# Seed-spreading drone

**Who and why**
- Growers and contractors in corn and soybeans want cover crops sown before harvest. Ground machines trample the crop by then, and aeroplanes need large fields.
- We are a young company. The first aircraft must be with users before the next sowing season, and their wishes will change details.

**Product**
- A battery-powered multirotor drone that carries seed in a hopper and broadcasts it over the standing crop.
- Volume: 24 a year.

**Work**
- Payload: 13.6 kg of seed, also of kinds as light as 0.3 kg a litre.
- 6 minutes in the air on one charge, fully loaded.
- 10 to 20 kg a hectare at 30 km/h, over a swath of at least 6 m.

**Size and mass**
- At most 40 kg at take-off, and 25 kg without seed, so that two people can lift it.
- At most 2.5 m across the rotors and 1.6 m tall, for a farm trailer.
- Filled by a person on the ground: hopper mouth no higher than 1 m.

**Loads and safety**
- A pull-up at 2 g with a full hopper.
- A sideways push of 100 N on one foot in a skidding landing.
- After one rotor or one control supply fails, it can still land.
- A person outside the rotors can make it safe on the ground. The pilot can stop the rotors at any time.

**Surroundings**
- Seed dust, dew and light rain; mown headlands and farm tracks.

**Must fit**
- The 44.4 V lithium chargers that pilots already own.

**Design reasoning**

**1. What the brief asks in numbers**

I budget 36 kg for take-off, which leaves 22.4 kg for the aircraft. A pull-up at 2 g then needs 36 × 19.6 = 706 N of thrust. At 30 km/h and 6 m the drone covers 0.3 ha a minute, so the gate must pass 3 to 6 kg a minute. The lightest seed fills 13.6 / 0.3 = 45 litres.

**2. Eight rotors on a ring, with the seed in the middle**

Four large rotors would be simpler, but losing one ends the flight. With eight I can lose one, idle its opposite and still have 2 × 100 + 4 × 50 = 400 N with the torques in balance, against 353 N of weight.

The usual hub with arms puts the hub where the hopper belongs. Even with a hub as wide as the hopper, each arm is a 0.6 m cantilever with 60 N m at its root. On a ring held by four legs, a motor sits 220 mm from the nearest socket's mouth: 22 N m, or 19 MPa in a 25.4 × 1.6 mm square tube. The ring wins, and the hopper empties without shifting the balance sideways.

Propellers of 584 mm with 38 mm between tips set the motors on a radius of 813 mm and the width at 2,210 mm. The width limit would admit about 660 mm propellers, which save some 12 % of ideal hover power but need a larger ring. I keep the smaller frame.

**3. Rotors and energy**

- Ideal hover power at 36 kg is about 2.9 kW. I allow 5.4 kW from the packs.
- Six minutes take 540 Wh. Two 12-cell packs of 8 Ah in parallel hold 710 Wh at 44.4 V.
- A rotor needs about 1.3 N m in loaded hover. The direct-drive motor gives 1.6 N m steadily and 3 N m at peak. At 170 rpm per volt, 3 N m takes 54 A, within a 60 A controller.
- The motor's own two ball bearings carry the propeller. No reducer is needed.

A 38 mm pedestal lifts each motor. Without it the blade tips would pass the sloping struts at about 10 mm; with it they have about 30 mm.

**4. Legs that take a skidding landing**

An outward push of 100 N at a foot would twist the ring with about 100 N m. A knee brace takes most of it to the upper strut instead. The leg then sees about 84 N m at the brace's seam, or 67 MPa in 25.4 × 1.8 mm tube. Welded 6061 yields at roughly 110 MPa there. The strut, held at the drum, sees about 72 N m at the brace's upper seam: 81 MPa in its 1.2 mm wall. A push along the ring goes through two gussets into the socket, with 70 MPa in the leg at their tips.

Each leg, socket, strut and brace is one weldment. Sockets are broached to 25.9 mm after welding, because heat moves them. The arcs end straight, so two half rings slide together; M5 bolts draw the sockets' mouths onto them, and sleeves stop the tubes from crushing.

**5. A cloth hopper on wire stays**

A moulded tub needs a large tool before the first season. A sewn sack 416 mm across holds about 54 litres and changes with a pattern. Its edge is clamped between an aluminium hoop and a collar by twelve bolts.

Rigid hopper arms would have to be made to length for each frame. Eight 2 mm wire ropes have adjusters. About 23 kg hangs on them, so at 2 g each pulls 23 × 19.6 / (8 × sin 18.5°) = 178 N; the rope breaks at 2.2 kN. Each stay passes about 150 mm from the centre line, so the hopper cannot turn freely.

Packs and speed controllers ride on the collar, where their mass is central and the supply leads are short.

**6. Metering and throwing**

A drop boom for a 6 m swath would reach far beyond the 2.5 m that the trailer takes, so a 250 mm disc with eight vanes throws the seed.

- Disc: even 12 kg a minute, twice the need, asks 0.2 kg/s × 136 rad/s × (0.123 m)² = 0.41 N m at 1,300 rpm, and perhaps 0.5 N m with friction and stirring. The motor gives 0.6 N m steadily.
- Gate: a stainless shutter turns 90° under two ports. Fully open they leave about 1,200 mm² beside the rubber lip, which gives way to a trapped grain. The lightest seed must pass at 0.28 m/s, so a pin on the disc's shaft stirs the neck.
- Gate servo: with the whole head of rye on the ports, friction is at most about 6.7 N × 0.5 × 37 mm = 0.12 N m, against 0.5 N m steady. Arm and crank are both 46 mm, and the link stays 45° or more from dead centre.

**7. Avionics away from swing, shake and current**

The hopper sways, so the sensors cannot ride on it. They sit in a drum on the four struts, with the compass 600 mm above the power ring. Four dampers of 1.2 N/mm carry about 0.2 kg, which swings at 25 Hz; the rotors turn at about 50 Hz in empty hover and 64 to 97 Hz loaded. The plastic cover lets the aerials work inside.

**8. Wiring and stopping**

- Plus, minus and signal runs circle the collar and meet in four potted blocks. Each pack has a polarised plug and a 200 A fuse.
- Motor looms follow the stays and sag between their ties, so the ropes take the load.
- Two 5 V supplies feed the flight controller. Two pulse banks serve four rotors each; either lifts 400 N.
- An arming switch sits low on the outside of a rear leg, clear of the blade circles. Two radio switches, which must both close, let the pilot kill the rotors.

**9. Making 24 a year**

- Arcs, hoop and guard loops: bent soft, aged, then drilled in jigs.
- Leg heads: sawn 6061 tube and laser-cut 5052, welded in a jig.
- Collar, cages, hooks, plates, disc and vanes: laser-cut 5052, rolled or folded where needed. Inner bend radii are at least the sheet's thickness.
- Pedestals, blocks, boxes and neck ring: printed PA12, with no tooling. Metal sleeves carry the clamp load at the motors and stations, because nylon creeps.
- Drum: ASA formed over a plug, with draft, on a routed laminate base.
- Bushes, hub, shaft, motor sleeves and station sleeves: turned. The sockets' sleeves are sawn from tube.
- Sack: coated cloth, cut flat and sewn.
- Bought: motors, propellers, controllers, packs, servo, ropes, connectors and fasteners.

**10. Assembly and service**

1. Weld and coat the leg heads; slide the ring together and bolt it.
2. Bolt on the fitted drum, then the motors on their pedestals.
3. Build the spreader on the bench. Solder and pot the harness, bolt it to the hopper, and screw the spreader to the hopper's neck.
4. Hang the hopper and adjust the stays until all are taut.
5. Plug in and tie the looms, close the drum, and fit propellers and packs.

To change a motor, unplug it and unbolt its pedestal. A damaged potted block means a new harness, because the runs are soldered from block to block.

**11. Check against the brief**

| Target | Verdict |
|---|---|
| 13.6 kg, seed of 0.3 kg/l | Met: about 54 litres for 45 |
| 6 minutes loaded | To be tested: 76 % of the charge by estimate |
| 10 to 20 kg/ha at 30 km/h | To be tested, light seed first |
| 6 m swath | To be tested |
| 40 kg, and 25 kg empty | Met by estimate: 35.6 and 22 kg; to be weighed |
| 2.5 m across, 1.6 m tall | Met: 2.21 m and 1.39 m |
| Mouth at 1 m or lower | Met: 0.80 m |
| 2 g pull-up | 800 N against 706 N, and stays at a twelfth of breaking load; to be tested |
| 100 N at a foot | 70 MPa in the leg and 81 MPa in the strut, of about 110; whole frame to be tested |
| Landing after one failure | Not met while both control supplies share a plug; to be tested with the second loom |
| Ground and pilot stops | Ground stop provided, to be tested; pilot's not met once the radio link is lost |
| Dust and light rain | To be tested |
| 44.4 V chargers | Voltage met: 12 × 3.7 V; ask pilots whether their chargers take the packs' plugs |
| With users before the next sowing | Not shown: the open work needs dates |

Weak spots, all still open:

- The spreader's lowest bolts clear the ground by 91 mm, and by 88 mm when full. A sack neck 60 mm longer would hold 0.3 litres more, but leave them 28 mm when full, where stubble reaches them. Whether 88 mm clears a mown headland or a farm track has to be tested; if not, the legs must grow.
- The stays only pull, so a hard push-over slackens them. The flight controller must still be set to limit downward acceleration to 3 m/s², which leaves (9.8 − 3) / 9.8 = 69 % of the hopper's weight on them.
- On one bank each rotor must give 88 N, far above its steady rating. That is for an immediate landing only, and how long the motors stand the heat must be measured.
- Both control supplies share one screwed loom plug. If it fails, all rotors stop: one supply and one pulse bank need a loom and plug of their own, and what else the two share has to be worked out.
- The guard's four uprights shade about 5 % of the throw; the swath test must show whether that leaves stripes.
- The pilot's stop needs the radio link, its one receiver and both switches; a second, separate stop has to be worked out.
- Whoever fills the hopper reaches 0.6 m in, over a ring 1.04 m high and between propellers at 1.12 m, with the packs unplugged. The drum hangs 0.45 m above the mouth, so seed must be poured in from the side. The packs' plugs lie in there too, so hands pass the propellers with live packs: the arming switch must be off before anyone reaches in, and both packs come out before either goes in. If the switch was left on, the latches of both pulse banks still start locked when power comes, and free the rotors only once it has been off for a second and is turned on again. They don't notice a second pack that goes in after that, so the switch is turned on last. The plugs must move to where a hand reaches them from outside the rotors, and the buyer be asked about pouring from the side.

Open points, which the model below doesn't have yet:

- Release waits for the second loom, the pilot's second stop, the plugs' new place and an answer to what else the two control supplies and pulse banks share.

design.py (build123d, millimetres) builds the pieces and their assembly, and ends with product, the parts list, where each made piece names the folder of its shop programs. Its other words: bodies: what moves as one, the first standing still; joins: how the copies of a body hold; joints: a tree, each at 0 in the pose drawn; loops: pins that close a linkage; cables: drawn only; order: each copy with the way it comes from, and how far; show: about six seconds of the product at work; carries: the load of its use; yearly: how many are made in a year; spec: the ratings, loads, sizes and flows of such a product; drives: what moves each axis; tools: tool points with their payload; balances: it walks, flies, swims or balances. Part 1 of 4:

FILE: design.py
"""Seed-spreading octocopter: eight rotors on a ring, a cloth hopper on stays, a gate and a spinning disc."""

from math import asin, atan2, cos, degrees, hypot, radians, sin, sqrt, tan
from types import SimpleNamespace

from build123d import *


# Ring
RING_D = 1651
RING_Z = 1024
TUBE = 25.4  # 1 inch square tube
TUBE_CORNER = 1
RING_WALL = 1.6
RING_R = (RING_D - TUBE) / 2
ARC_GAP = 8  # from the middle of a socket to an arc's end
ARC_STRAIGHT = 100  # arcs end straight, so that the two half rings slide together
ARC_EASE_R = 210  # leads from the straight end into the ring's radius
ARC_EASE = degrees(asin(ARC_STRAIGHT / (RING_R - ARC_EASE_R)))
LEG_ANGLES = (225, 315, 45, 135)  # two front legs, two rear legs
HOLE = {3: 3.4, 4: 4.3, 5: 5.3}  # clearance holes
SLEEVE_D = {4: 6, 5: 8}  # sleeves for M4 and M5
SLEEVE_WALL = 1.2  # of the plain ones, for M5
SLEEVE_FLANGE = (9, 1.5)  # of those for M4
SLEEVE_PLAY = 0.3
SLEEVE_PINCH = 0.15  # a motor's sleeves are so much shorter than the deck: its screws squeeze the nylon, and then seat on metal

# Leg heads
SOCKET = 30
SOCKET_WALL = 2.5  # of the stock
SOCKET_BORE = TUBE + 0.5  # sized after welding; the arcs' ends stay bare, and the bolts draw the mouths shut on them
SOCKET_CORNER = 3
SOCKET_LENGTH = 196
SOCKET_BOLT = 88  # from the middle
SOCKET_VENT = 10
SOCKET_R = ARC_EASE_R + (RING_R - ARC_EASE_R) * cos(radians(ARC_EASE))
SOCKET_INSIDE = SOCKET_R - SOCKET / 2
LEG_WALL = 1.8
STRUT_WALL = 1.2  # struts and knee braces
LEG_SPLAY = 10.5
FOOT = (5, 18)  # head and shank of the plug in a leg's end
LEG_START = FOOT[0] / cos(radians(LEG_SPLAY))
LEG_LENGTH = (RING_Z - SOCKET / 2) / cos(radians(LEG_SPLAY))
FOOT_R = SOCKET_R + LEG_LENGTH * sin(radians(LEG_SPLAY))
STRUT_SLOPE = 17.5
STRUT_LIFT = 12  # centre line above the ring's, at the socket's inner face
STRUT_LAP = 24  # lies on the socket
STRUT_END_R = 172
STRUT_LENGTH = (SOCKET_INSIDE - STRUT_END_R) / cos(radians(STRUT_SLOPE))
STRUT_TAIL = STRUT_LAP / cos(radians(STRUT_SLOPE))
BRACE = 19
BRACE_Z = 836  # where its centre line meets the leg's
BRACE_LEAN = 41.5
BRACE_R = FOOT_R - BRACE_Z * tan(radians(LEG_SPLAY))
BRACE_TO_LEG = BRACE_LEAN - LEG_SPLAY
BRACE_TO_STRUT = 90 - STRUT_SLOPE - BRACE_LEAN
BRACE_FROM = TUBE / 2 / sin(radians(BRACE_TO_LEG))
BRACE_TO = ((RING_Z + STRUT_LIFT - BRACE_Z) * cos(radians(STRUT_SLOPE)) - (BRACE_R - SOCKET_INSIDE) * sin(radians(STRUT_SLOPE)) - TUBE / 2) / sin(radians(BRACE_TO_STRUT))
VENT = 4  # lets the air out of a welded tube
GUSSET_T = 2
GUSSET_OUTLINE = ((0, 0), (0, -155), (5, -155), (63, -8), (63, 0))
GUSSET_WINDOW = ((4, -7), (4, -84), (25, -84), (55, -7))
GUSSET_WINDOW_R = 5
TAB_T = 2
TAB_BEND_R = 2
TAB_WIDTH = TUBE + 0.3 + 2 * TAB_T
TAB_DROPS = (16, 34)  # of its cheeks, at the inner end and at the strut
TAB_REACH = 64
TAB_LAP = 22  # along the strut's sides
DRUM_BOLTS = (120, 156)  # radii
TAB_SLOT = 4  # takes up the weldments' scatter

# Rotors
MOTOR_ANGLES = tuple(22.5 + 45 * k for k in range(8))
BLADE_ANGLES = (175, 100, 104, 0, 46, 118, 124, 167)
PEDESTAL_H = 38
PEDESTAL_FOOT = (35, 118, 6)
PEDESTAL_ROWS = ((6, 34, 60, 6), (14, 34, 43, 6), (22, 34, 36, 6), (30, 37, 38, 10), (38, 44, 44, 18))  # height, radial and tangential width, corner
PEDESTAL_BOLTS = (3.3, 8)  # degrees along the ring, and offset: each washer lies over a side wall, which takes its load
PEDESTAL_GRIP = 5  # under the motor screws' heads
PEDESTAL_BORE = (12, 18)  # under the motor
PEDESTAL_COUNTERBORE = 9.5
ROTOR_MOTOR = SimpleNamespace(d=70, h=38, base=6, stator=62, stack=15, slots=24, poles=28, bearing=(8, 19, 6), screw=4, circle=30, seat=28, pilot=6, top_circle=18, top_screws=2)
PROP_D = 584  # 23 x 7.8 inch
PROP_HUB = (30, 8)
BLADE_ROWS = ((9, 20, 0, 5.5), (32, 28, 10, 6), (60, 45, 21, 5.5), (90, 53, 19, 5), (140, 48, 13, 4), (200, 39, 9, 3), (255, 30, 7, 2.2), (282, 23, 6.5, 1.6), (PROP_D / 2, 14, 6, 1.2))  # radius, chord, pitch angle, thickness
AIRFOIL = ((-0.65, 0), (-0.3, 0.38), (0.05, 0.6), (0.27, 0.42), (0.35, 0), (0.27, -0.3), (0.05, -0.4), (-0.3, -0.3), (-0.65, -0.12))  # in chords and thicknesses
PROP_PLATE = (26, 2)
LOOM_D = 10  # three cores of 12 AWG in a braid
MOTOR_LEAD_D = 9  # the same three in a sleeve
LOOM_TIE_ANGLE = 12  # from the leg
TIE_T = 1
TIE_HEAD = (3.6, 5)
LEAD_D = 3.5  # the rangefinder's and the arming switch's leads
LEAD_LIFT = 9.4  # above its tube's centre line
LEAD_TIES = (160, 480)  # up the strut
LEAD_TIE_ANGLE = 32  # from the leg
PLUG_ANGLE = 17.5
MOTOR_PLUG = (11, 36, 20)
RANGEFINDER = (20, 46, 14)
RANGEFINDER_SCREWS = 30
RANGEFINDER_OFFSET = 23.1  # inward of the ring's centre line
THIN = 1.5  # cages, plates, disc and vanes

# Arming switch: low on the outside of a rear leg, where a hand reaches it from outside the rotors
SWITCH_UP = 450  # along the leg
SWITCH_BOX = (24, 36, 20)
SWITCH_WALL = 2
SWITCH_EAR = (18, 10, 2.5)
SWITCH_HOLE = 6.2
SWITCH_DEPTH = 14
SWITCH_OUTLET = (10, 6)  # up from the middle, and off the leg
SWITCH_LEAD_TIES = (560, 760)  # along the leg
SWITCH_STRUT_TIES = (280, 500)

# Drum
DRUM_D = 400
DRUM_H = 140
DRUM_EDGE_R = 12
DRUM_DRAFT = 1.5
DRUM_WALL = 1.2
DRUM_SKIRT = 4  # hangs below the base
BASE_Z = RING_Z + 228
BASE_D = 395
BASE_T = 3
DECK_Z = BASE_Z + BASE_T
COVER_RING = (360, 396.4, 8)  # bore, outside and thickness; glued into the cover on a jig, with a bond line of 0.2 to 0.4
SEAL = (361, 371, 3)  # closed-cell foam
SEAL_REBATE = (372, 2.1)  # diameter and depth: the foam is squeezed by 30 %
COVER_SCREW_CIRCLE = 383
COVER_SCREWS = 8
TRAY = (180, 130, 2)
DAMPER = (15, 24)  # hollow, 1.2 N/mm: the tray swings at 25 Hz, and the rotors turn at 64 to 97
DAMPER_END = (10, 7)
DAMPER_WALL = 0.8
DAMPER_PITCH = (150, 104)
TRAY_Z = DECK_Z + DAMPER[1]
MAST_AT = (58, -12)
MAST_H = 70
FLIGHT_CONTROLLER = (44, 84, 14)
RADIO = (28, 54, 11)
RADIO_AT = (-54, -12)
RECEIVER = (32, 18, 8)
RECEIVER_AT = (62, 30)
KILL_SWITCH = (26, 14, 6)
KILL_SWITCHES_AT = ((-50, 34), (-50, 52))  # each on a channel of its own
BULKHEAD_AT = (10, 110)
MAIN_CONNECTOR = SimpleNamespace(d=28, pitch=1.5, nut=(34, 4), barrel=(28, 1.5), ring=34, body=27, length=62)
SPREADER_CONNECTOR = SimpleNamespace(d=16, pitch=1.5, nut=(19, 2.8), barrel=(12, 1), ring=18, body=17, length=48)  # M12, L-coded
CONNECTOR = (3, 10, 9)  # flange, threaded barrel before it and thread behind it
MAIN_LOOM_D = 16
GLANDS_AT = ((150, -50), (-45, 130))  # for the rangefinder and the arming switch
BREATHER_AT = (66, 128)  # lets the barometer feel the air outside
GLAND = (12, 8, 21, 15)  # thread, its length, height, flats
GLAND_NUT = (17, 4.5)  # flats, height
LOOM_GLAND = (25, 9, 30, 30)
LOOM_GLAND_NUT = (32, 6)
PANEL_PLAY = 0.4  # round glands and connectors
GLAND_HOLE = 12.3
GROMMET = (8, 5, 12, 1.8)  # hole, bore, flange and its thickness
BOARD_T = 1.6
BOARD_HOLE = 3.2
STANDOFF_H = 10
AVIONICS_BOARD = (64, 150)
AVIONICS_HOLES = (54, 140)
AVIONICS_AT = (-127, 0)
AVIONICS_PLUGS = {  # both supplies, loom, flight controller's pulses and main power, arming switch, kill switches, reserve power
    "J1": (8, 22), "J2": (-26, -44), "J3": (26, -44), "J4": (26, -7), "J5": (-15, -69), "J6": (15, -69), "J7": (26, 38)}

# Hopper
SACK_R = 208
CLOTH = 1
RIM_Z = 800
KNEE_Z = 475
NECK_R = 43
NECK_Z = 283
SEAM = 10  # lap of two panels
BAND_SEAM = 126  # wall, hoop and collar close at the back
TAPE_ANGLE = 6  # strip over the wall's butt seam
HOOP_H = 20  # clamps the cloth's edge in place of a hem
HOOP_T = 10  # flat tube: 58 MPa at a hook in a pull-up at 2 g
HOOP_WALL = 1.5
HOOP_PLAY = 0.15
HOOP_R = SACK_R - CLOTH - HOOP_PLAY
HOOP_BOLT_Z = RIM_Z - HOOP_H / 2
STATIONS = (0, 90, 180, 270)  # a hook, a block and two speed controllers at each
HOOP_BOLTS = tuple(station + step for station in STATIONS for step in (12, 45, 78))
COLLAR_H = 144
COLLAR_T = 1
COLLAR_R = SACK_R + COLLAR_T
COLLAR_NOTCH = (54, 22)
COLLAR_GAP = 8  # degrees: it springs open to go on, and its bolts draw it onto the cloth
HOOK_T = 4
HOOK_BEND_R = 5
HOOK_WIDTH = 32  # between the bends
HOOK_STEM = 28
HOOK_DROP = 36  # from the ears' holes to the stem's end
HOOK_R = sqrt((HOOP_R - HOOP_T) ** 2 - (HOOK_STEM / 2) ** 2)
EAR_Z = 818
EAR_H = 20
EAR_ANGLE = 36
EAR_HOLE = 18  # beyond the bend
EAR_LENGTH = 27
EAR_CORNER = 6
EAR_X = HOOK_R + HOOK_BEND_R * (1 - cos(radians(EAR_ANGLE))) + EAR_HOLE * sin(radians(EAR_ANGLE))
EAR_Y = HOOK_WIDTH / 2 + HOOK_BEND_R * sin(radians(EAR_ANGLE)) + EAR_HOLE * cos(radians(EAR_ANGLE))
STAY_D = 3  # covered wire rope; the loom that is tied to it sags
ROPE_D = 2
EYE = (11, 3, 12)  # of a rope's terminals: diameter, thickness, and from the hole to the barrel
SWAGE = (5.5, 26, 22)  # barrel's diameter and length, and the rope's depth in it
ADJUSTER = (7, 28, 25)  # the same, and the thread's depth; half a turn takes up 0.35, and 8 either way in all
STUD_LENGTH = 28
STUD_IN = 16  # in the adjuster
THIN_NUT = (7, 2)  # ISO 4035 M4
STUD_TIP = EYE[2] + ADJUSTER[1] - STUD_IN
ROPE_FROM = STUD_TIP + STUD_LENGTH + SWAGE[1] - SWAGE[2]
ROPE_SHORT = EYE[2] + SWAGE[1] - SWAGE[2]  # of the upper hole
LOOM_SAG = 12
STAY_TIES = (170, 120)  # from the lower and from the upper hole
STAY_TOE = 45 - EAR_ANGLE  # against the leg's plane
LUG_T = 3
LUG_H = 18
LUG_HOLE = 18
LUG_Z = RING_Z - 3
STAY_RUN = (SOCKET_INSIDE - (EAR_X + EAR_Y) * cos(radians(45)) - (EYE[1] + LUG_T) * sin(radians(STAY_TOE))) / cos(radians(STAY_TOE)) - LUG_HOLE
STAY_RISE = LUG_Z - EAR_Z
STAY_LENGTH = hypot(STAY_RUN, STAY_RISE)
STAY_SLOPE = degrees(atan2(STAY_RISE, STAY_RUN))

# Stations and batteries
RUN_ZS = (750, 726, 702)  # plus, minus and signals round the collar
RUN_D = 8  # 6 AWG
RUN_R = COLLAR_R + 1.2 + RUN_D / 2
FEED_D = 7  # 8 AWG, to the junction box
TAP_D = 4  # 12 AWG, to a controller
PULSE_D = 2.5
CLIP_ANGLES = (20, 45, 70)
BLOCK_WIDTH = 70
BLOCK_ZS = (665, 773)
BLOCK_FRONT = COLLAR_R + 13  # over its lid
BLOCK_BOLT_ZS = (674, 765)
BLOCK_EAR = 20  # width round a bolt
BLOCK_WALL = 2.5  # above and below the channels
BLOCK_CORNER = 4
LID_T = 2.8
BAR = (2, 44, 22)  # bus bar
BAR_SLOTS = {"tap": (7.8, 2.5), "ring": (1.7, 5), "feed": (-6.5, 5)}  # height and width; each conductor lies in a slot of its own, and is soldered along both sides
BAR_SLOT_DEPTH = 14
BAR_ZS = tuple(z - BAR_SLOTS["ring"][0] for z in RUN_ZS)
BAR_SEAT = 10  # between block and lid
LID_PAD = (BAR_SEAT, BAR[2] - 2)
BAR_PEG = 4
CHANNEL = (RUN_D + 0.4, BAR[2] + 0.4)  # depth and height
BAR_X = BLOCK_FRONT - LID_T - CHANNEL[0] / 2
RIB_DROP = 1  # the ribs end under the lid, so that the potting is one body, with no joint from bar to bar
STATION_FEEDS = (  # at each station, the side and the diameter of the lead in each bar's feed slot
    {0: (1, RUN_D), 1: (-1, RUN_D), 2: (1, PULSE_D)},
    {0: (1, FEED_D), 1: (1, FEED_D), 2: (1, FEED_D)},
    {0: (-1, RUN_D), 1: (1, RUN_D), 2: (-1, PULSE_D)},
    {2: (-1, PULSE_D)})
TAP_DS = (TAP_D, TAP_D, PULSE_D)
SPARE_TAP = (2, 2, 1)  # station, bar and side: this controller takes its pulses from the front station
STATION_SLEEVE_LENGTH = BLOCK_FRONT - COLLAR_R
CLOTH_HOLE = 10.5  # round a washer as thick as the cloth, which so stays out of the clamp
ESC = (44, 72, 16)
ESC_STUDS = 82
ESC_EAR_T = 2
ESC_PAIR = 56
ESC_PLATE_WIDTH = ESC_PAIR + ESC[0]
ESC_PLATE_Z = 719
ESC_WINDOW = (30, 58)  # behind each controller
ESC_CAGE_AT = (249, 638)  # radius and height on a cage's side
PACK = (77, 66, 210)
PAD_T = 4
SIDE_PAD = (40, 2)  # width and thickness; covers the studs' heads
CAGE_Z = 580
ROOF_PAD = (28, 5)  # length and thickness; it gives way to a pack that is 3 longer
CAGE_H = PACK[2] + 2 * THIN + ROOF_PAD[1]
CAGE_ROOF = 40  # leaves the pack's leads free
CAGE_LIP = (12, 30)  # length and angle of the roof's lead-in
CAGE_WIDTH = PACK[1] + 2 * (SIDE_PAD[1] + THIN)
CAGE_DEPTH = THIN + PAD_T + PACK[0]
CAGE_FLOOR_WIDTH = 56
CAGE_RELIEF = 6
CAGE_WINDOWS = ((64, 53, 27, 84), (64, 156, 27, 72))  # out from the back, up from the floor, width, height
CAGE_CORNER = 3
STRAP_ZS = (690, 782)
STRAP = (16, 1)
POWER_SOCKET = (22, 36, 46)  # on a cage's front side
POWER_SOCKET_AT = (247, 740)
POWER_SOCKET_STUDS = 48
POLES = (19, 35)  # minus and plus, off the cage's side
POLE_D = 8
PLUG_NOSE = (16, 32, 18)  # section and length
PLUG_KEY = 5  # two corners are cut off, so that it goes in one way only
PACK_PLUG = (20, 36, 34)  # its grip
SENSOR = (22, 36, 26)  # on a cage's rear side
BALANCE_PLUG = (14, 8, 22)
FUSE = (60, 22, 18)  # holder for a MIDI fuse
FUSE_TAB = (12, 2)  # width and thickness
FUSE_DROP = 17  # from its bolt to its middle
FUSE_BOLTS = (45, 135)  # the two rim bolts at the back that it hangs on

# Junction box: stands over the runs and bridges the collar's gap
JUNCTION = (100, 112, 48)
JUNCTION_Z = 702
JUNCTION_R = BLOCK_FRONT
JUNCTION_SHIFT = 15  # of its middle from the seam, away from the rear station
JUNCTION_FEET = [(BAND_SEAM + step, z) for step in (-6, 13) for z in (682, 738)]  # angle, height
JUNCTION_FOOT_D = 12
JUNCTION_SCREWS = (JUNCTION[0] - 10, JUNCTION[1] - 10)
JUNCTION_LIP = 3  # of the lid, round the box
JUNCTION_DRAIN = 4
JUNCTION_INLETS = (28, 4, -20)  # heights of plus, minus and signals
OUTLET_Z = 28  # off its back: both looms leave above the board's parts
OUTLET_XS = (-21, 28)  # main loom at the top, spreader loom at the bottom
JUNCTION_BOARD = (68, 84)
JUNCTION_HOLES = (59, 75)
JUNCTION_BOARD_AT = (11, 4)
TERMINAL = (10, 6)  # width and height of a solder terminal with an M5 thread
TERMINAL_PINS = SimpleNamespace(side=1.13, length=2.5, hole=1.85)  # eight, flush with its sides
TERMINAL_X = -13  # leaves 13 of straight lead between gland and lug
FEED_LUG = SimpleNamespace(ring=10, reach=16, barrel=8, bore=4.5, t=1.1)  # DIN 46234 5-10; reach: from the hole to the barrel's end
JUNCTION_PLUGS = {  # plus and minus, each in line with its gland; the drum's two supplies, spreader, main loom's signals, signal run
    **{name: (TERMINAL_X - JUNCTION_BOARD_AT[0], y - JUNCTION_BOARD_AT[1]) for name, y in zip(("J1", "J2"), JUNCTION_INLETS)},
    "J3": (3, 3), "J4": (21, -8), "J5": (-4, -10), "J6": (-4, -24)}
LOOM_LOOPS = (550, 505)  # heights on the seam tape; one more is on the cone
CONE_LOOP = 70  # down its slope

# Spreader
SPREADER_TURN = -10
GUARD_D = 12
GUARD_WALL = 2
GUARD_LENGTH = 250
GUARD_H = 114
GUARD_BEND_R = 24
GUARD_SPAN = 214
GUARD_Z = 99  # bottom tubes' centre line, raised for stubble, which is to be tested; a full hopper sinks 3
GUARD_GAP = 14  # between a loop's ends, under the plate
GUARD_TOP_BOLTS = (-60, -20, 20, 60)
GUARD_BAR_BOLTS = (-14, 14)
GUARD_TIE_Y = 76
DISC_LEAD_D = 5
PLATE_T = 2
PLATE_Z = GUARD_Z + GUARD_H + GUARD_D / 2
PLATE_TOP = PLATE_Z + PLATE_T
PLATE_OUTLINE = ((-116, -80), (116, -80), (116, 66), (163, 66), (163, 126), (-116, 126))
PLATE_CORNER = 8
NECK_RING = (134, 7)  # the neck's flare reaches as far, and the screws pass through it
NECK_RING_CIRCLE = 118
NECK_RING_SCREWS = 8
PORT = (14, 37, 80)  # inner and outer radius, angle
LIP_T = 1.5  # rubber under the plate
LIP_ANGLE = 20  # it reaches so far into each port, where the shutter closes, and gives way to a grain
LIP_PLAY = 0.45
MOTOR_BAR = (232, 44, 3)
MOTOR_BAR_HOLE = 5.5  # lets the agitator be set true in the gate's bush
MOTOR_BAR_Z = GUARD_Z + GUARD_D / 2
DISC_MOTOR = SimpleNamespace(d=70, h=28, base=5.5, stator=62, stack=10, slots=24, poles=28, bearing=(5, 13, 4), screw=3, circle=25, seat=30, pilot=4, top_circle=23, top_screws=4)
DISC_MOTOR_Z = MOTOR_BAR_Z + MOTOR_BAR[2]
DISC_Z = DISC_MOTOR_Z + DISC_MOTOR.h
DISC_D = 250
VANES = 8
VANE_RS = (36, 123)
VANE_HS = (22, 17)  # at the root and at the tip
VANE_FOOT = 16
VANE_RIVETS = (52, 108)
VANE_RIVET_Y = 10.5
RIVET_HOLE = 3.1
HUB_FLANGE = (34, 4)
HUB_BOSS = (15, 24)
HUB_BORE_DEPTH = 16
HUB_PIN_Z = 16
HUB_PILOT = DISC_MOTOR.pilot + 0.1
SHAFT_D = 8
SHAFT_FIT = (7.96, 18)  # the end in the hub
SHAFT_LENGTH = 106
SHAFT_Z = DISC_Z + THIN + HUB_BOSS[1] - HUB_BORE_DEPTH
SHAFT_PINS = (HUB_PIN_Z - HUB_BOSS[1] + HUB_BORE_DEPTH, SHAFT_LENGTH - 8)  # drive pin, stirring pin
PIN_D = 3
LEAD_IN = 0.5
SHUTTER_D = 88
LASER_PLAY = 0.3
SHUTTER_Z = PLATE_Z - LIP_T - LIP_PLAY - THIN
BUSH_FLANGE = (22, 3)
BUSH_JOURNAL = (16, PLATE_Z - SHUTTER_Z + LASER_PLAY / 2)
BUSH_SPIGOT = (14, 6)
BUSH_GROOVE = (13.4, 1.1)
BUSH_GRIP = PLATE_T + 0.1  # from the shoulder to the groove
BUSH_BORE = 9  # the gap round the agitator is narrower than the seed
CRANK = 46
CRANK_SHUT = -45
GATE_STROKE = 90
SERVO_Y = 96
SERVO = SimpleNamespace(length=40.4, width=20, ears=54.5, ear_t=2.5, holes=(49.5, 10), up=10, down=26.7, axis=10.1, collar=1.6, spline=5.9, spline_h=3.8)  # standard servo case, 25-tooth spline
SERVO_MID = SERVO.axis - SERVO.length / 2
SERVO_Z = PLATE_TOP + SERVO.ear_t
LINK = (10, 2)
LINK_BUSH_SHOULDER = (8, 1.9)
LINK_BUSH_JOURNAL = (5, LINK[1] + LASER_PLAY)
LINK_BUSH_BORE = 3.1
BUSH_CHAMFER = 0.2
LINK_BUSH_H = LINK_BUSH_SHOULDER[1] + LINK_BUSH_JOURNAL[1]
ARM_T = 2.5
ARM_TOP = SHUTTER_Z - LINK_BUSH_H - LINK_BUSH_SHOULDER[1]
LINK_Z = (SHUTTER_Z + ARM_TOP - LINK[1]) / 2
HOUSING = (220, 54, 36)
HOUSING_X = 50
HOUSING_WALL = 1.5
HOUSING_SCREWS = (208, 42)
HOUSING_BOSS = (10, 12)
SPREADER_LOOM_D = 7
HOUSING_INLET = (-44, 8)  # on top, from the servo's axis
HOUSING_OUTLET_Z = 22
SPREADER_BOARD = (76, 46)
SPREADER_HOLES = (67, 37)
SPREADER_BOARD_X = 60
SPREADER_PLUGS = {"J1": (32, 0), "J2": (-33, 0), "J3": (21, -17), "J4": (9, -18)}  # loom, servo, the disc controller's power and pulses; no two alike
DISC_ESC = (40, 26, 11)
DISC_ESC_X = 126

# Standard fasteners. M3 is tightened to 0.6 N m, M4 to 1.5 (on nylon or cloth without a sleeve to 0.6) and M5 to 3.5 (on a terminal to 2); screws without a lock nut take threadlocker.
CAP_HEAD = {3: (5.5, 3, 2.5), 4: (7, 4, 3), 5: (8.5, 5, 4)}  # ISO 4762: diameter, height, key
BUTTON_HEAD = {3: (5.7, 1.65, 2), 4: (7.6, 2.2, 2.5), 5: (9.5, 2.75, 3)}  # ISO 7380
LOCK_NUT = {3: (5.5, 2.4, 4), 4: (7, 3.2, 5), 5: (8, 4.7, 6.2)}  # ISO 10511: flats, hexagon's height, whole height
WASHER = {3: (3.2, 7, 0.5), 4: (4.3, 9, 0.8), 5: (5.3, 10, 1)}  # ISO 7089
BONDED_SEAL = {3: (3.6, 7.5, 1), 4: (4.6, 9, 1), 5: (5.7, 10, 1)}  # under every head on a hole into the drum
SEAL_LIP = (0.7, 0.15)  # its width, and how far it stands out on each side when free
LARGE_WASHER = {4: (4.3, 12, 1), 5: (5.3, 15, 1)}  # ISO 7093
SPRING_WASHER = (5.3, 11, 1.2)  # DIN 6796 M5, as it is when drawn flat
CLINCH_NUT = (7.9, 2)  # M4
CLINCH_HOLE = 5.4
STUD_HOLE = 3  # for an M3 clinch stud
INSERT = {3: (4, 6), 4: (5.6, 4.7)}  # heat-set inserts: hole and length
INSERT_DEPTH = {d: length + 1.3 for d, (_, length) in INSERT.items()}

UP = (Align.CENTER, Align.CENTER, Align.MIN)
DOWN = (Align.CENTER, Align.CENTER, Align.MAX)
SIDES = (1, -1)


def polar(r, angle):
    return r * cos(radians(angle)), r * sin(radians(angle))


def corners(pitch, centre=(0, 0)):
    return [(centre[0] + x * pitch[0] / 2, centre[1] + y * pitch[1] / 2) for x in SIDES for y in SIDES]


def tube_section(size, wall, corner):
    with BuildSketch() as section:
        RectangleRounded(size, size, corner)
        if corner > wall:
            RectangleRounded(size - 2 * wall, size - 2 * wall, corner - wall, mode=Mode.SUBTRACT)
        else:
            Rectangle(size - 2 * wall, size - 2 * wall, mode=Mode.SUBTRACT)
    return section.sketch


def mitred_tube(size, wall, start, end, start_mitre, end_mitre):
    """Square tube along z, with both ends mitred about y."""
    with BuildPart() as tube:
        extrude(Plane.XY.offset(start - size) * tube_section(size, wall, TUBE_CORNER), amount=end - start + 2 * size)
        for z, mitre, keep in ((start, start_mitre, Keep.TOP), (end, end_mitre, Keep.BOTTOM)):
            split(bisect_by=Plane((0, 0, z), z_dir=(-sin(radians(mitre)), 0, cos(radians(mitre)))), keep=keep)
    return tube.part


def shouldered_bush(shoulder, shank, bore):
    """Stands on its shoulder; shoulder and shank are a diameter and a length."""
    height = shoulder[1] + shank[1]
    with BuildPart() as bush:
        Cylinder(shoulder[0] / 2, shoulder[1], align=UP)
        Cylinder(shank[0] / 2, height, align=UP)
        chamfer(bush.faces().sort_by(Axis.Z)[-1].edges(), BUSH_CHAMFER)
        Cylinder(bore / 2, height, align=UP, mode=Mode.SUBTRACT)
    return bush.part


def bent_section(points, thickness, radius):
    """Section of a bent sheet whose middle runs through the points; radius is the inner one."""
    with BuildSketch() as section:
        with BuildLine():
            FilletPolyline(*points, radius=radius + thickness / 2)
        trace(line_width=thickness)
    return section.sketch


def ports(angle, width=PORT[2]):
    """Two opposite seed ports."""
    inner, outer, _ = PORT
    with BuildSketch() as pair:
        Circle(outer)
        Circle(inner, mode=Mode.SUBTRACT)
        for side in (90, 270):
            gap = (180 - width) / 2
            Polygon((0, 0), polar(3 * outer, angle + side - gap), polar(3 * outer, angle + side + gap), align=None, mode=Mode.SUBTRACT)
        fillet(pair.vertices(), 2)
    return pair.sketch


def radial(angle, r, z):
    """A place on a cylinder about z, with its own z pointing outward and its y upward."""
    return Plane((*polar(r, angle), z), x_dir=(*polar(1, angle + 90), 0), z_dir=(*polar(1, angle), 0)).location


# ---------------------------------------------------------------- frame

ARC_M5_HOLES = ((SOCKET_R, SOCKET_BOLT), polar(RING_R, 45), (SOCKET_BOLT, SOCKET_R))  # the middle one drains the arc, and holds the rangefinder on the front one


def pedestal_bolts(motor):
    return [polar(RING_R + offset, motor + step) for step, offset in corners([2 * v for v in PEDESTAL_BOLTS])]


ARC_PEDESTAL_HOLES = [hole for motor in MOTOR_ANGLES[:2] for hole in pedestal_bolts(motor)]


def make_ring_arc():
    with BuildPart() as arc:
        with BuildLine() as path:
            run = Line((SOCKET_R, ARC_GAP), (SOCKET_R, ARC_STRAIGHT))
            for radius, angle in ((ARC_EASE_R, ARC_EASE), (RING_R, 90 - 2 * ARC_EASE), (ARC_EASE_R, ARC_EASE)):
                run = JernArc(run @ 1, run % 1, radius, angle)
            Line(run @ 1, (ARC_GAP, SOCKET_R))
        sweep(Plane((SOCKET_R, ARC_GAP, 0), x_dir=(1, 0, 0), z_dir=(0, 1, 0)) * tube_section(TUBE, RING_WALL, TUBE_CORNER), path=path.wire())
        with Locations(*ARC_PEDESTAL_HOLES):
            Cylinder(HOLE[4] / 2, 2 * TUBE, mode=Mode.SUBTRACT)
        with Locations(*ARC_M5_HOLES):
            Cylinder(HOLE[5] / 2, 2 * TUBE, mode=Mode.SUBTRACT)
            Cylinder((SLEEVE_D[5] + SLEEVE_PLAY) / 2, TUBE, align=UP, mode=Mode.SUBTRACT)  # sleeves drop in from the top
    return arc.part


def make_socket():
    with BuildPart() as socket:
        extrude(Plane.XZ * tube_section(SOCKET, (SOCKET - SOCKET_BORE) / 2, SOCKET_CORNER), amount=SOCKET_LENGTH / 2, both=True)
        with Locations((0, SOCKET_BOLT), (0, -SOCKET_BOLT)):
            Cylinder(HOLE[5] / 2, 2 * SOCKET, mode=Mode.SUBTRACT)
        with BuildSketch(Plane.YZ):
            Circle(SOCKET_VENT / 2)
        extrude(amount=SOCKET, mode=Mode.SUBTRACT)
    return socket.part


def make_leg():
    return mitred_tube(TUBE, LEG_WALL, LEG_START, LEG_LENGTH, -LEG_SPLAY, -LEG_SPLAY)


def make_strut():
    with BuildPart() as strut:
        add(mitred_tube(TUBE, STRUT_WALL, -STRUT_TAIL, STRUT_LENGTH, STRUT_SLOPE, STRUT_SLOPE))
        with Locations(Rot(0, 90 - STRUT_SLOPE, 0) * Pos(SOCKET, 0, SOCKET / 2 - STRUT_LIFT - SOCKET)):
            notch = Box(2 * SOCKET, 2 * SOCKET, 2 * SOCKET, mode=Mode.PRIVATE)
        add(notch.fillet(SOCKET_CORNER, notch.edges().filter_by(Axis.Y)), mode=Mode.SUBTRACT)  # sits on the socket's corner
        with BuildSketch(Plane.YZ):
            with Locations((0, STRUT_LENGTH / 2)):
                Circle(VENT / 2)
        extrude(amount=-TUBE, mode=Mode.SUBTRACT)
    return strut.part


def make_knee_brace():
    with BuildPart() as brace:
        add(mitred_tube(BRACE, STRUT_WALL, BRACE_FROM, BRACE_TO, 90 - BRACE_TO_LEG, BRACE_TO_STRUT - 90))
        with BuildSketch(Plane.YZ):
            with Locations((0, 2 * BRACE_FROM)):
                Circle(VENT / 2)
        extrude(amount=-BRACE, mode=Mode.SUBTRACT)
    return brace.part


def make_gusset():
    with BuildPart() as gusset:
        with BuildSketch():
            Polygon(*GUSSET_OUTLINE, align=None)
        extrude(amount=GUSSET_T)
        with BuildSketch() as window:
            Polygon(*GUSSET_WINDOW, align=None)
            fillet(window.vertices(), GUSSET_WINDOW_R)
        extrude(amount=GUSSET_T, mode=Mode.SUBTRACT)
    return gusset.part


def make_stay_lug():
    with BuildPart() as lug:
        with BuildSketch():
            Circle(LUG_H / 2)
            Rectangle(LUG_HOLE, LUG_H, align=(Align.MIN, Align.CENTER))
            Circle(HOLE[4] / 2, mode=Mode.SUBTRACT)
        extrude(amount=LUG_T)
    return lug.part


TAB_CHEEK = ((-TAB_REACH, 0), (-TAB_REACH, -TAB_DROPS[0]), (-TAB_LAP, -TAB_DROPS[1]), (TAB_LAP, -TAB_DROPS[1]), (TAB_LAP, 0))


def make_strut_tab():
    """A channel astride the strut's end, which carries the drum; the origin is on its back, above that end."""
    side, depth = (TAB_WIDTH - TAB_T) / 2, TAB_DROPS[1]
    with BuildPart() as tab:
        section = bent_section([(-side, -depth), (-side, -TAB_T / 2), (side, -TAB_T / 2), (side, -depth)], TAB_T, TAB_BEND_R)
        extrude(Plane.YZ.offset(-TAB_REACH) * section, amount=TAB_REACH + TAB_LAP, dir=(1, 0, 0))
        with BuildSketch(Plane.XZ):
            Polygon(*TAB_CHEEK, align=None)
        extrude(amount=TAB_WIDTH, both=True, mode=Mode.INTERSECT)
        with BuildSketch():
            with Locations(*[(r - STRUT_END_R, 0) for r in DRUM_BOLTS]):
                SlotCenterToCenter(TAB_SLOT, HOLE[5])
        extrude(amount=-TAB_T, mode=Mode.SUBTRACT)
    return tab.part


SOCKET_SLEEVE_LENGTH = TUBE - RING_WALL
MOTOR_SHANK = (SLEEVE_D[4], PEDESTAL_GRIP - SLEEVE_PINCH)


def make_socket_sleeve():
    with BuildPart() as tube:
        with BuildSketch():
            Circle(SLEEVE_D[5] / 2)
            Circle(SLEEVE_D[5] / 2 - SLEEVE_WALL, mode=Mode.SUBTRACT)
        extrude(amount=SOCKET_SLEEVE_LENGTH)
    return tube.part


def make_motor_sleeve():
    return shouldered_bush(SLEEVE_FLANGE, MOTOR_SHANK, HOLE[4])


def make_pedestal():
    seat = (SLEEVE_D[4] + SLEEVE_PLAY) / 2
    with BuildPart() as pedestal:
        with BuildSketch():
            RectangleRounded(*PEDESTAL_FOOT[:2], 6)
        extrude(amount=PEDESTAL_FOOT[2])
        for z, width, length, corner in PEDESTAL_ROWS:
            with BuildSketch(Plane.XY.offset(z)):
                RectangleRounded(width, length, corner)
        loft()
        Cylinder(PEDESTAL_BORE[0] / 2, PEDESTAL_H, align=UP, mode=Mode.SUBTRACT)
        Cylinder(PEDESTAL_BORE[1] / 2, PEDESTAL_H - PEDESTAL_GRIP, align=UP, mode=Mode.SUBTRACT)
        with PolarLocations(ROTOR_MOTOR.circle / 2, 4, 45):
            Cylinder(seat, PEDESTAL_H, align=UP, mode=Mode.SUBTRACT)
            Cylinder(PEDESTAL_COUNTERBORE / 2, PEDESTAL_H - PEDESTAL_GRIP, align=UP, mode=Mode.SUBTRACT)
        with Locations(*[(x - RING_R, y) for x, y in pedestal_bolts(0)]):
            Cylinder((HOLE[4] + SLEEVE_PLAY) / 2, PEDESTAL_FOOT[2], align=UP, mode=Mode.SUBTRACT)
    return pedestal.part


def make_propeller_plate():
    with BuildPart() as plate:
        with BuildSketch():
            Circle(PROP_PLATE[0] / 2)
            with PolarLocations(ROTOR_MOTOR.top_circle / 2, ROTOR_MOTOR.top_screws):
                Circle(HOLE[3] / 2, mode=Mode.SUBTRACT)
        extrude(amount=PROP_PLATE[1])
    return plate.part


def make_rangefinder_plate():
    with BuildPart() as plate:
        with BuildSketch() as outline:
            with Locations((-RANGEFINDER_OFFSET, 0)):
                Rectangle(*RANGEFINDER[:2])
            Rectangle(2 * RANGEFINDER_OFFSET - RANGEFINDER[0], RANGEFINDER[0])
            fillet(outline.vertices(), 3)
            Circle(HOLE[5] / 2, mode=Mode.SUBTRACT)
            with Locations(*[(-RANGEFINDER_OFFSET, side * RANGEFINDER_SCREWS / 2) for side in SIDES]):
                Circle(HOLE[3] / 2, mode=Mode.SUBTRACT)
        extrude(amount=THIN)
    return plate.part


def make_switch_box():
    """Open toward the leg, to which its two ears are tied."""
    width, length, height = SWITCH_BOX
    with BuildPart() as box:
        with BuildSketch():
            RectangleRounded(width, length, 3)
        extrude(amount=height)
        chamfer(box.faces().sort_by(Axis.Z)[-1].edges(), 1)
        with BuildSketch():
            RectangleRounded(SWITCH_EAR[0], length + 2 * SWITCH_EAR[1], 2)
        extrude(amount=SWITCH_EAR[2])
        with BuildSketch():
            RectangleRounded(width - 2 * SWITCH_WALL, length - 2 * SWITCH_WALL, 1)
        extrude(amount=height - SWITCH_WALL, mode=Mode.SUBTRACT)
        Cylinder(SWITCH_HOLE / 2, height, align=UP, mode=Mode.SUBTRACT)
        with Locations(Pos(-width / 2, *SWITCH_OUTLET) * Rot(0, 90, 0)):
            Cylinder((LEAD_D + 0.3) / 2, 3 * SWITCH_WALL, mode=Mode.SUBTRACT)
    return box.part


# ---------------------------------------------------------------- drum

COVER_SCREW_SPOTS = [polar(COVER_SCREW_CIRCLE / 2, 360 / COVER_SCREWS * (k + 0.5)) for k in range(COVER_SCREWS)]  # outside the seal
BASE_HOLES = {  # diameter: places
    HOLE[3]: corners(AVIONICS_HOLES, AVIONICS_AT),
    HOLE[4]: corners(DAMPER_PITCH) + COVER_SCREW_SPOTS,
    HOLE[5]: [polar(r, leg) for leg in LEG_ANGLES for r in DRUM_BOLTS],
    GLAND_HOLE: [*GLANDS_AT, BREATHER_AT],
    MAIN_CONNECTOR.d + PANEL_PLAY: [BULKHEAD_AT],
}
TRAY_HOLES = {HOLE[4]: [*corners(DAMPER_PITCH), MAST_AT]}
TRAY_CORNER = 10


def make_drum_base():
    with BuildPart() as base:
        with BuildSketch():
            Circle(BASE_D / 2)
            for d, spots in BASE_HOLES.items():
                with Locations(*spots):
                    Circle(d / 2, mode=Mode.SUBTRACT)
        extrude(amount=BASE_T)
    return base.part


def make_drum_seal():
    with BuildPart() as seal:
        with BuildSketch():
            Circle(SEAL[1] / 2)
            Circle(SEAL[0] / 2, mode=Mode.SUBTRACT)
        extrude(amount=SEAL[2])
    return seal.part


def drum_form(wall, below=0):
    """The cover's outside, or the room inside its wall."""
    slope = tan(radians(DRUM_DRAFT))
    with BuildPart() as form:
        with Locations((0, 0, -below)):
            Cone(DRUM_D / 2 - wall + below * slope, DRUM_D / 2 - wall - (DRUM_H - wall) * slope, DRUM_H - wall + below, align=UP)
        fillet(form.faces().sort_by(Axis.Z)[-1].edges(), DRUM_EDGE_R - wall)
    return form.part


def make_drum_cover():
    with BuildPart() as cover:
        add(drum_form(0))
        add(drum_form(DRUM_WALL, 1), mode=Mode.SUBTRACT)
    return cover.part


def make_cover_ring():
    """Stands on the base, holds the seal in its rebate, and takes the cover's screws from below in blind holes."""
    bore, outside, thickness = COVER_RING
    with BuildPart() as ring:
        with BuildSketch():
            Circle(outside / 2)
            Circle(bore / 2, mode=Mode.SUBTRACT)
        extrude(amount=thickness)
        Cylinder(SEAL_REBATE[0] / 2, SEAL_REBATE[1], align=UP, mode=Mode.SUBTRACT)
        with Locations(*COVER_SCREW_SPOTS):
            Cylinder(INSERT[4][0] / 2, INSERT_DEPTH[4], align=UP, mode=Mode.SUBTRACT)
    return ring.part


def make_tray():
    with BuildPart() as tray:
        with BuildSketch():
            RectangleRounded(*TRAY[:2], TRAY_CORNER)
            with Locations(*TRAY_HOLES[HOLE[4]]):
                Circle(HOLE[4] / 2, mode=Mode.SUBTRACT)
        extrude(amount=TRAY[2])
    return tray.part


BOARD_CORNER = 3


def terminal_pins():
    pitch = (TERMINAL[0] - TERMINAL_PINS.side) / 2
    return [(i * pitch, j * pitch) for i in (-1, 0, 1) for j in (-1, 0, 1) if i or j]


def bare_board(size, holes, terminals=()):
    with BuildPart() as board:
        with BuildSketch():
            RectangleRounded(*size, BOARD_CORNER)
            with Locations(*corners(holes)):
                Circle(BOARD_HOLE / 2, mode=Mode.SUBTRACT)
            for at in terminals:
                with Locations(at):
                    Circle(HOLE[5] / 2, mode=Mode.SUBTRACT)  # under its screw
                    with Locations(*terminal_pins()):
                        Circle(TERMINAL_PINS.hole / 2, mode=Mode.SUBTRACT)
        extrude(amount=BOARD_T)
    return board.part


def make_avionics_board():
    return bare_board(AVIONICS_BOARD, AVIONICS_HOLES)


def make_junction_board():
    return bare_board(JUNCTION_BOARD, JUNCTION_HOLES, (JUNCTION_PLUGS["J1"], JUNCTION_PLUGS["J2"]))


def make_spreader_board():
    return bare_board(SPREADER_BOARD, SPREADER_HOLES)


# ---------------------------------------------------------------- hopper

RIM_HOLES = [(angle, HOOP_BOLT_Z, HOLE[4]) for angle in HOOP_BOLTS]  # angle, height, diameter
JUNCTION_FOOT_HOLES = [(angle, z, HOLE[4]) for angle, z in JUNCTION_FEET]
COLLAR_HOLES, SACK_HOLES = (RIM_HOLES + JUNCTION_FOOT_HOLES + [(angle, z, d) for angle in STATIONS for z in BLOCK_BOLT_ZS] for d in (HOLE[5], CLOTH_HOLE))
TAPE_H = RIM_Z - KNEE_Z - SEAM


def seam_wedge(angle):
    with BuildSketch() as wedge:
        Polygon((0, 0), *[polar(2 * SACK_R, BAND_SEAM - side * angle / 2) for side in SIDES], align=None)
    return wedge.sketch


def band(r, thickness, height, holes, gap=0):
    """A rolled band that hangs down from the rim, which is its origin; r is its outer radius."""
    with BuildPart() as rolled:
        with BuildSketch():
            Circle(r)
            Circle(r - thickness, mode=Mode.SUBTRACT)
            if gap:
                add(seam_wedge(gap), mode=Mode.SUBTRACT)
        extrude(amount=-height)
        for d in {hole[2] for hole in holes}:
            with Locations(*[radial(angle, r, z - RIM_Z) for angle, z, size in holes if size == d]):
                Cylinder(d / 2, 4 * thickness, mode=Mode.SUBTRACT)
    return rolled.part


def make_hoop():
    with BuildPart() as hoop:
        with BuildSketch(Plane.XZ):
            with Locations((HOOP_R - HOOP_T / 2, -HOOP_H / 2)):
                RectangleRounded(HOOP_T, HOOP_H, TUBE_CORNER)
                Rectangle(HOOP_T - 2 * HOOP_WALL, HOOP_H - 2 * HOOP_WALL, mode=Mode.SUBTRACT)
        revolve(axis=Axis.Z)
        with Locations(*[radial(angle, HOOP_R, z - RIM_Z) for angle, z, _ in RIM_HOLES]):
            Cylinder(HOLE[4] / 2, 3 * HOOP_T, mode=Mode.SUBTRACT)
    return hoop.part


def make_sack_wall():
    return band(SACK_R, CLOTH, RIM_Z - KNEE_Z, SACK_HOLES)


def make_seam_tape():
    with BuildPart() as tape:
        with BuildSketch():
            Circle(SACK_R + CLOTH)
            Circle(SACK_R, mode=Mode.SUBTRACT)
            add(seam_wedge(TAPE_ANGLE), mode=Mode.INTERSECT)
        extrude(amount=-TAPE_H)
    return tape.part


def make_collar():
    with BuildPart() as collar:
        add(band(COLLAR_R, COLLAR_T, COLLAR_H, COLLAR_HOLES, COLLAR_GAP))
        with Locations(*[radial(angle, COLLAR_R, 0) for angle in STATIONS]):
            Box(COLLAR_NOTCH[0], 2 * COLLAR_NOTCH[1], 10, mode=Mode.SUBTRACT)
    return collar.part


CONE_INSIDE = ((SACK_R, KNEE_Z + SEAM), (SACK_R, KNEE_Z), (NECK_R - 2 * CLOTH, NECK_Z), (NECK_R - 2 * CLOTH, NECK_Z - SEAM))  # laps outside the wall and inside the neck


def make_sack_cone():
    shift = CLOTH * tan(atan2(SACK_R - NECK_R, KNEE_Z - NECK_Z) / 2)
    with BuildPart() as cone:
        with BuildSketch(Plane.XZ):
            outside = [(r + CLOTH, z - drop) for (r, z), drop in zip(CONE_INSIDE, (0, shift, shift, 0))]
            Polygon(*[(r, z - KNEE_Z) for r, z in (*CONE_INSIDE, *outside[::-1])], align=None)
        revolve(axis=Axis.Z)
    return cone.part


NECK_H = NECK_Z - CLOTH - PLATE_TOP


def make_sack_neck():
    with BuildPart() as neck:
        Cylinder(NECK_R, NECK_H, align=UP)
        Cylinder(NECK_RING[0] / 2, CLOTH, align=UP)
        Cylinder(NECK_R - CLOTH, NECK_H, align=UP, mode=Mode.SUBTRACT)
        with Locations(*NECK_SCREW_SPOTS):
            Cylinder(HOLE[4] / 2, CLOTH, align=UP, mode=Mode.SUBTRACT)
    return neck.part


def make_hook():
    """A stem on the hoop and two ears, each in line with its stay; the origin is on the stem's outer face, level with the holes."""
    ear, middle_r = radians(EAR_ANGLE), HOOK_BEND_R + HOOK_T / 2
    setback = middle_r * tan(ear / 2)
    with BuildPart() as hook:
        knee = (-HOOK_T / 2, HOOK_WIDTH / 2 + setback)
        tip = (knee[0] + (setback + EAR_LENGTH) * sin(ear), knee[1] + (setback + EAR_LENGTH) * cos(ear))
        extrude(bent_section([(tip[0], -tip[1]), (knee[0], -knee[1]), knee, tip], HOOK_T, HOOK_BEND_R), amount=EAR_H / 2, both=True)
        fillet([e for e in hook.edges() if abs(e.length - HOOK_T) < 0.01 and abs(e.center().Y) > tip[1] - 0.1], EAR_CORNER)
        Box(HOOK_T, HOOK_STEM, HOOK_DROP, align=(Align.MAX, Align.CENTER, Align.MAX))
        with Locations(*[Pos(EAR_X - HOOK_R, side * EAR_Y) * radial(-side * EAR_ANGLE, 0, 0) for side in SIDES]):
            Cylinder(HOLE[4] / 2, 3 * HOOK_T, mode=Mode.SUBTRACT)
    return hook.part

def station_outline():
    """Block and lid as seen from outside, about the height of the controllers' middle: a body round the channels, and an ear for each bolt."""
    with BuildSketch() as outline:
        with Locations((0, BAR_ZS[1] - ESC_PLATE_Z)):
            Rectangle(BLOCK_WIDTH, BAR_ZS[0] - BAR_ZS[2] + CHANNEL[1] + 2 * BLOCK_WALL)
        with Locations((0, sum(BLOCK_ZS) / 2 - ESC_PLATE_Z)):
            Rectangle(BLOCK_EAR, BLOCK_ZS[1] - BLOCK_ZS[0])
        fillet([corner for corner in outline.vertices() if abs(corner.X) < BLOCK_EAR], BLOCK_CORNER)
        with Locations(*[(0, z - ESC_PLATE_Z) for z in BLOCK_BOLT_ZS]):
            Circle((SLEEVE_D[5] + SLEEVE_PLAY) / 2, mode=Mode.SUBTRACT)
    return outline.sketch


def make_station_block():
    """Saddle on the collar, with channels for two bus bars and the signal splice; the origin is on the hopper's axis at the rim."""
    floor, face, outward = BAR_X - CHANNEL[0] / 2, BLOCK_FRONT - LID_T, (Align.MIN, Align.CENTER, Align.CENTER)
    with BuildPart() as block:
        extrude(radial(0, face, ESC_PLATE_Z - RIM_Z) * station_outline(), amount=BLOCK_WIDTH / 2, dir=(-1, 0, 0))
        Cylinder(COLLAR_R, COLLAR_H, align=DOWN, rotation=(0, 0, 180), mode=Mode.SUBTRACT)
        with Locations(*[(floor, 0, z - RIM_Z) for z in BAR_ZS]):
            Box(CHANNEL[0], BLOCK_WIDTH, CHANNEL[1], align=outward, mode=Mode.SUBTRACT)
            Box((CHANNEL[0] - BAR[0]) / 2, BAR_SEAT, CHANNEL[1], align=outward)
        with Locations((face - RIB_DROP, 0, BAR_ZS[1] - RIM_Z)):
            Box(RIB_DROP, BLOCK_WIDTH, BAR_ZS[0] - BAR_ZS[2], align=outward, mode=Mode.SUBTRACT)
        with Locations(*[radial(0, floor, z - RIM_Z) for z in BAR_ZS]):
            Cylinder((BAR_PEG - 0.4) / 2, (CHANNEL[0] + BAR[0]) / 2 - 0.2, align=UP)
    return block.part


def make_station_lid():
    """Is bedded in the wet potting, and holds the bars on their seats; its outer face is z = 0."""
    with BuildPart() as lid:
        extrude(station_outline(), amount=LID_T, dir=(0, 0, -1))
        with Locations(*[(0, z - ESC_PLATE_Z, -LID_T) for z in BAR_ZS]):
            Box(*LID_PAD, (CHANNEL[0] - BAR[0]) / 2, align=DOWN)
        with Locations((0, STRAP_ZS[0] - ESC_PLATE_Z)):
            Box(BLOCK_WIDTH, STRAP[0] + 2, STRAP[1] + 0.3, align=DOWN, mode=Mode.SUBTRACT)  # way for the lower strap
    return lid.part


def make_station_sleeve():
    with BuildPart() as sleeve:
        with BuildSketch():
            Circle(SLEEVE_D[5] / 2)
            Circle(HOLE[5] / 2, mode=Mode.SUBTRACT)
        extrude(amount=STATION_SLEEVE_LENGTH)
        chamfer(sleeve.faces().sort_by(Axis.Z)[-1].outer_wire().edges(), BUSH_CHAMFER)
    return sleeve.part


def station_leads(station):
    """Bar, slot, side and diameter of every lead that leaves a station."""
    return [
        *[(row, "ring", side, RUN_D) for row in range(len(BAR_ZS)) for side in SIDES],
        *[(row, "tap", side, d) for row, d in enumerate(TAP_DS) for side in SIDES if (station, row, side) != SPARE_TAP],
        *[(row, "feed", side, d) for row, (side, d) in STATION_FEEDS[station].items()]]


def make_potting(station):
    """Fills a block's channels from mouth to mouth, round the bars and on 13 of every lead's jacket; the origin is the middle of the middle bar."""
    rows = [(0, z - BAR_ZS[1]) for z in BAR_ZS]
    with BuildPart() as potting:
        with Locations(*rows):
            Box(BLOCK_WIDTH, CHANNEL[1], CHANNEL[0])
        with Locations((0, 0, CHANNEL[0] / 2)):
            Box(BLOCK_WIDTH, BAR_ZS[0] - BAR_ZS[2], RIB_DROP, align=DOWN)
        with Locations(*rows):
            Box(BAR[1], BAR[2], BAR[0], mode=Mode.SUBTRACT)
            with Locations((0, 0, -BAR[0] / 2)):
                Box(BAR_SEAT, CHANNEL[1], CHANNEL[0], align=DOWN, mode=Mode.SUBTRACT)
            Box(*LID_PAD, CHANNEL[0], align=UP, mode=Mode.SUBTRACT)
        for row, slot, side, d in station_leads(station):
            with Locations(Pos(side * BAR[1] / 2, rows[row][1] + BAR_SLOTS[slot][0]) * Rot(0, side * 90, 0)):
                Cylinder(d / 2, BLOCK_WIDTH, align=UP, mode=Mode.SUBTRACT)
    return potting.part


def make_bus_bar():
    with BuildPart() as bar:
        with BuildSketch():
            RectangleRounded(BAR[1], BAR[2], 0.5)
            Circle(BAR_PEG / 2, mode=Mode.SUBTRACT)
            for height, width in BAR_SLOTS.values():
                with Locations(*[(side * BAR[1] / 2, height) for side in SIDES]):
                    RectangleRounded(2 * BAR_SLOT_DEPTH, width, 1, mode=Mode.SUBTRACT)
        extrude(amount=BAR[0])
    return bar.part


JUNCTION_BOARD_SPOTS = corners(JUNCTION_HOLES, JUNCTION_BOARD_AT)
JUNCTION_BOARD_Z = HOUSING_WALL + INSERT_DEPTH[3]
FEED_LUG_Z = JUNCTION_BOARD_Z + BOARD_T + TERMINAL[1]
FEED_LUG_AXIS = FEED_LUG.bore / 2 + FEED_LUG.t  # above its underside
INLET_Z = FEED_LUG_Z + FEED_LUG_AXIS  # each feed runs straight from its gland into its lug
JUNCTION_WAYS = [  # the small glands, with z pointing out of the box: plus, minus, signals, spreader loom
    *[Pos(-JUNCTION[0] / 2, y, INLET_Z) * Rot(0, -90, 0) for y in JUNCTION_INLETS],
    Pos(OUTLET_XS[1], -JUNCTION[1] / 2, OUTLET_Z) * Rot(90, 0, 0),
]
LOOM_WAY = Pos(OUTLET_XS[0], JUNCTION[1] / 2, OUTLET_Z) * Rot(-90, 0, 0)


def make_junction_box():
    """Its back is z = 0, and its four feet stand on the collar."""
    width, height, depth = JUNCTION
    feet = [Pos(-JUNCTION_SHIFT, z - JUNCTION_Z, -JUNCTION_R) * Rot(0, angle - BAND_SEAM, 0) * Pos(0, 0, COLLAR_R) for angle, z in JUNCTION_FEET]
    with BuildPart() as box:
        with Locations(*feet):
            Cylinder(JUNCTION_FOOT_D / 2, depth / 2, align=UP)
            Cylinder(INSERT[4][0] / 2, INSERT_DEPTH[4], align=UP, mode=Mode.SUBTRACT)
        with BuildSketch():
            RectangleRounded(width, height, 5)
        extrude(amount=depth)
        with BuildSketch(Plane.XY.offset(HOUSING_WALL)):
            RectangleRounded(width - 2 * HOUSING_WALL, height - 2 * HOUSING_WALL, 5 - HOUSING_WALL)
        extrude(amount=depth, mode=Mode.SUBTRACT)
        for spots, top, length in ((corners(JUNCTION_SCREWS), depth, HOUSING_BOSS[1] - 2), (JUNCTION_BOARD_SPOTS, JUNCTION_BOARD_Z, INSERT_DEPTH[3])):
            with Locations(*[(x, y, top) for x, y in spots]):
                Cylinder(HOUSING_BOSS[0] / 2 - 0.5, length, align=DOWN)
                Cylinder(INSERT[3][0] / 2, INSERT_DEPTH[3], align=DOWN, mode=Mode.SUBTRACT)
        drain = Pos(-width / 4, -height / 2, HOUSING_WALL + JUNCTION_DRAIN) * Rot(90, 0, 0)
        for d, places in ((GLAND[0] + PANEL_PLAY, JUNCTION_WAYS), (LOOM_GLAND[0] + PANEL_PLAY, [LOOM_WAY]), (JUNCTION_DRAIN, [drain])):
            with Locations(*places):
                Cylinder(d / 2, 2.2 * HOUSING_WALL, mode=Mode.SUBTRACT)
    return box.part


def make_junction_lid():
    """Lies on the box at z = 0; its lip keeps the rain out."""
    rim = HOUSING_WALL + 0.3
    with BuildPart() as lid:
        with BuildSketch(Plane.XY.offset(HOUSING_WALL)):
            RectangleRounded(JUNCTION[0] + 2 * rim, JUNCTION[1] + 2 * rim, 5 + rim)
        extrude(amount=-HOUSING_WALL - JUNCTION_LIP)
        with BuildSketch():
            RectangleRounded(JUNCTION[0] + 0.6, JUNCTION[1] + 0.6, 5.3)
        extrude(amount=-JUNCTION_LIP, mode=Mode.SUBTRACT)
        with Locations(*corners(JUNCTION_SCREWS)):
            Cylinder(HOLE[3] / 2, HOUSING_WALL, align=UP, mode=Mode.SUBTRACT)
    return lid.part


def make_controller_plate():
    with BuildPart() as plate:
        with BuildSketch():
            RectangleRounded(ESC_PLATE_WIDTH, BLOCK_ZS[1] - BLOCK_ZS[0], 4)
            with Locations(*[(0, z - ESC_PLATE_Z) for z in BLOCK_BOLT_ZS]):
                Circle(HOLE[5] / 2, mode=Mode.SUBTRACT)
            with Locations(*corners((ESC_PAIR, ESC_STUDS))):
                Circle(STUD_HOLE / 2, mode=Mode.SUBTRACT)
            with GridLocations(ESC_PAIR, 0, 2, 1):
                RectangleRounded(*ESC_WINDOW, CAGE_CORNER, mode=Mode.SUBTRACT)
        extrude(amount=THIN)
    return plate.part


CAGE_STUDS = [  # out from the back, up from the floor
    *[(ESC_CAGE_AT[0] - BLOCK_FRONT, ESC_CAGE_AT[1] - CAGE_Z + side * ESC_STUDS / 2) for side in SIDES],
    *[(POWER_SOCKET_AT[0] - BLOCK_FRONT, POWER_SOCKET_AT[1] - CAGE_Z + side * POWER_SOCKET_STUDS / 2) for side in SIDES],
]


def make_battery_cage():
    """Back, two sides, a floor and a short roof with a flared edge, open outward; the origin is behind the floor's underside."""
    side_y, half = (CAGE_WIDTH - THIN) / 2, THIN / 2
    with BuildPart() as cage:
        section = bent_section([(CAGE_DEPTH, -side_y), (half, -side_y), (half, side_y), (CAGE_DEPTH, side_y)], THIN, THIN)
        extrude(Plane.XY.offset(CAGE_RELIEF) * section, amount=CAGE_H - 2 * CAGE_RELIEF, dir=(0, 0, 1))
        lip = Vector(CAGE_ROOF, CAGE_H - half) + polar(*CAGE_LIP)
        extrude(Plane.XZ * bent_section([(lip.X, lip.Y), (CAGE_ROOF, CAGE_H - half), (half, CAGE_H - half), (half, half), (CAGE_DEPTH, half)], THIN, THIN), amount=CAGE_FLOOR_WIDTH / 2, both=True)
        fillet([e for e in cage.edges() if abs(e.length - THIN) < 0.01 and e.center().X > CAGE_ROOF - 1], CAGE_CORNER)
        with BuildSketch(Plane.XZ):
            for x, z, width, height in CAGE_WINDOWS:
                with Locations((x, z)):
                    RectangleRounded(width, height, CAGE_CORNER)
            with Locations(*CAGE_STUDS):
                Circle(STUD_HOLE / 2)
        extrude(amount=CAGE_WIDTH, both=True, mode=Mode.SUBTRACT)
        with Locations(*[radial(0, 0, z - CAGE_Z) for z in BLOCK_BOLT_ZS]):
            Cylinder(HOLE[5] / 2, 4 * THIN, mode=Mode.SUBTRACT)
    return cage.part


def make_side_pad():
    with BuildPart() as pad:
        with BuildSketch():
            RectangleRounded(SIDE_PAD[0], CAGE_H - 3 * CAGE_RELIEF, 3)
        extrude(amount=SIDE_PAD[1])
    return pad.part


def make_roof_pad():
    with BuildPart() as pad:
        with BuildSketch():
            RectangleRounded(ROOF_PAD[0], CAGE_FLOOR_WIDTH - 4, 3)
        extrude(amount=ROOF_PAD[1])
    return pad.part


def make_pack_pad():
    with BuildPart() as pad:
        with BuildSketch():
            with Locations((0, CAGE_H / 2)):
                RectangleRounded(CAGE_FLOOR_WIDTH, PACK[2] - 6, 3)
            with Locations(*[(0, z - CAGE_Z) for z in BLOCK_BOLT_ZS]):
                Circle(6, mode=Mode.SUBTRACT)  # round the bolts' heads
        extrude(amount=PAD_T)
    return pad.part


# ---------------------------------------------------------------- spreader

NECK_SCREW_SPOTS = [polar(NECK_RING_CIRCLE / 2, 360 / NECK_RING_SCREWS * (k + 0.5)) for k in range(NECK_RING_SCREWS)]
SERVO_SCREW_SPOTS = corners(SERVO.holes, (SERVO_MID, SERVO_Y))
HOUSING_SCREW_SPOTS = corners(HOUSING_SCREWS, (HOUSING_X, SERVO_Y))
SPREADER_BOARD_SPOTS = corners(SPREADER_HOLES, (SPREADER_BOARD_X, SERVO_Y))
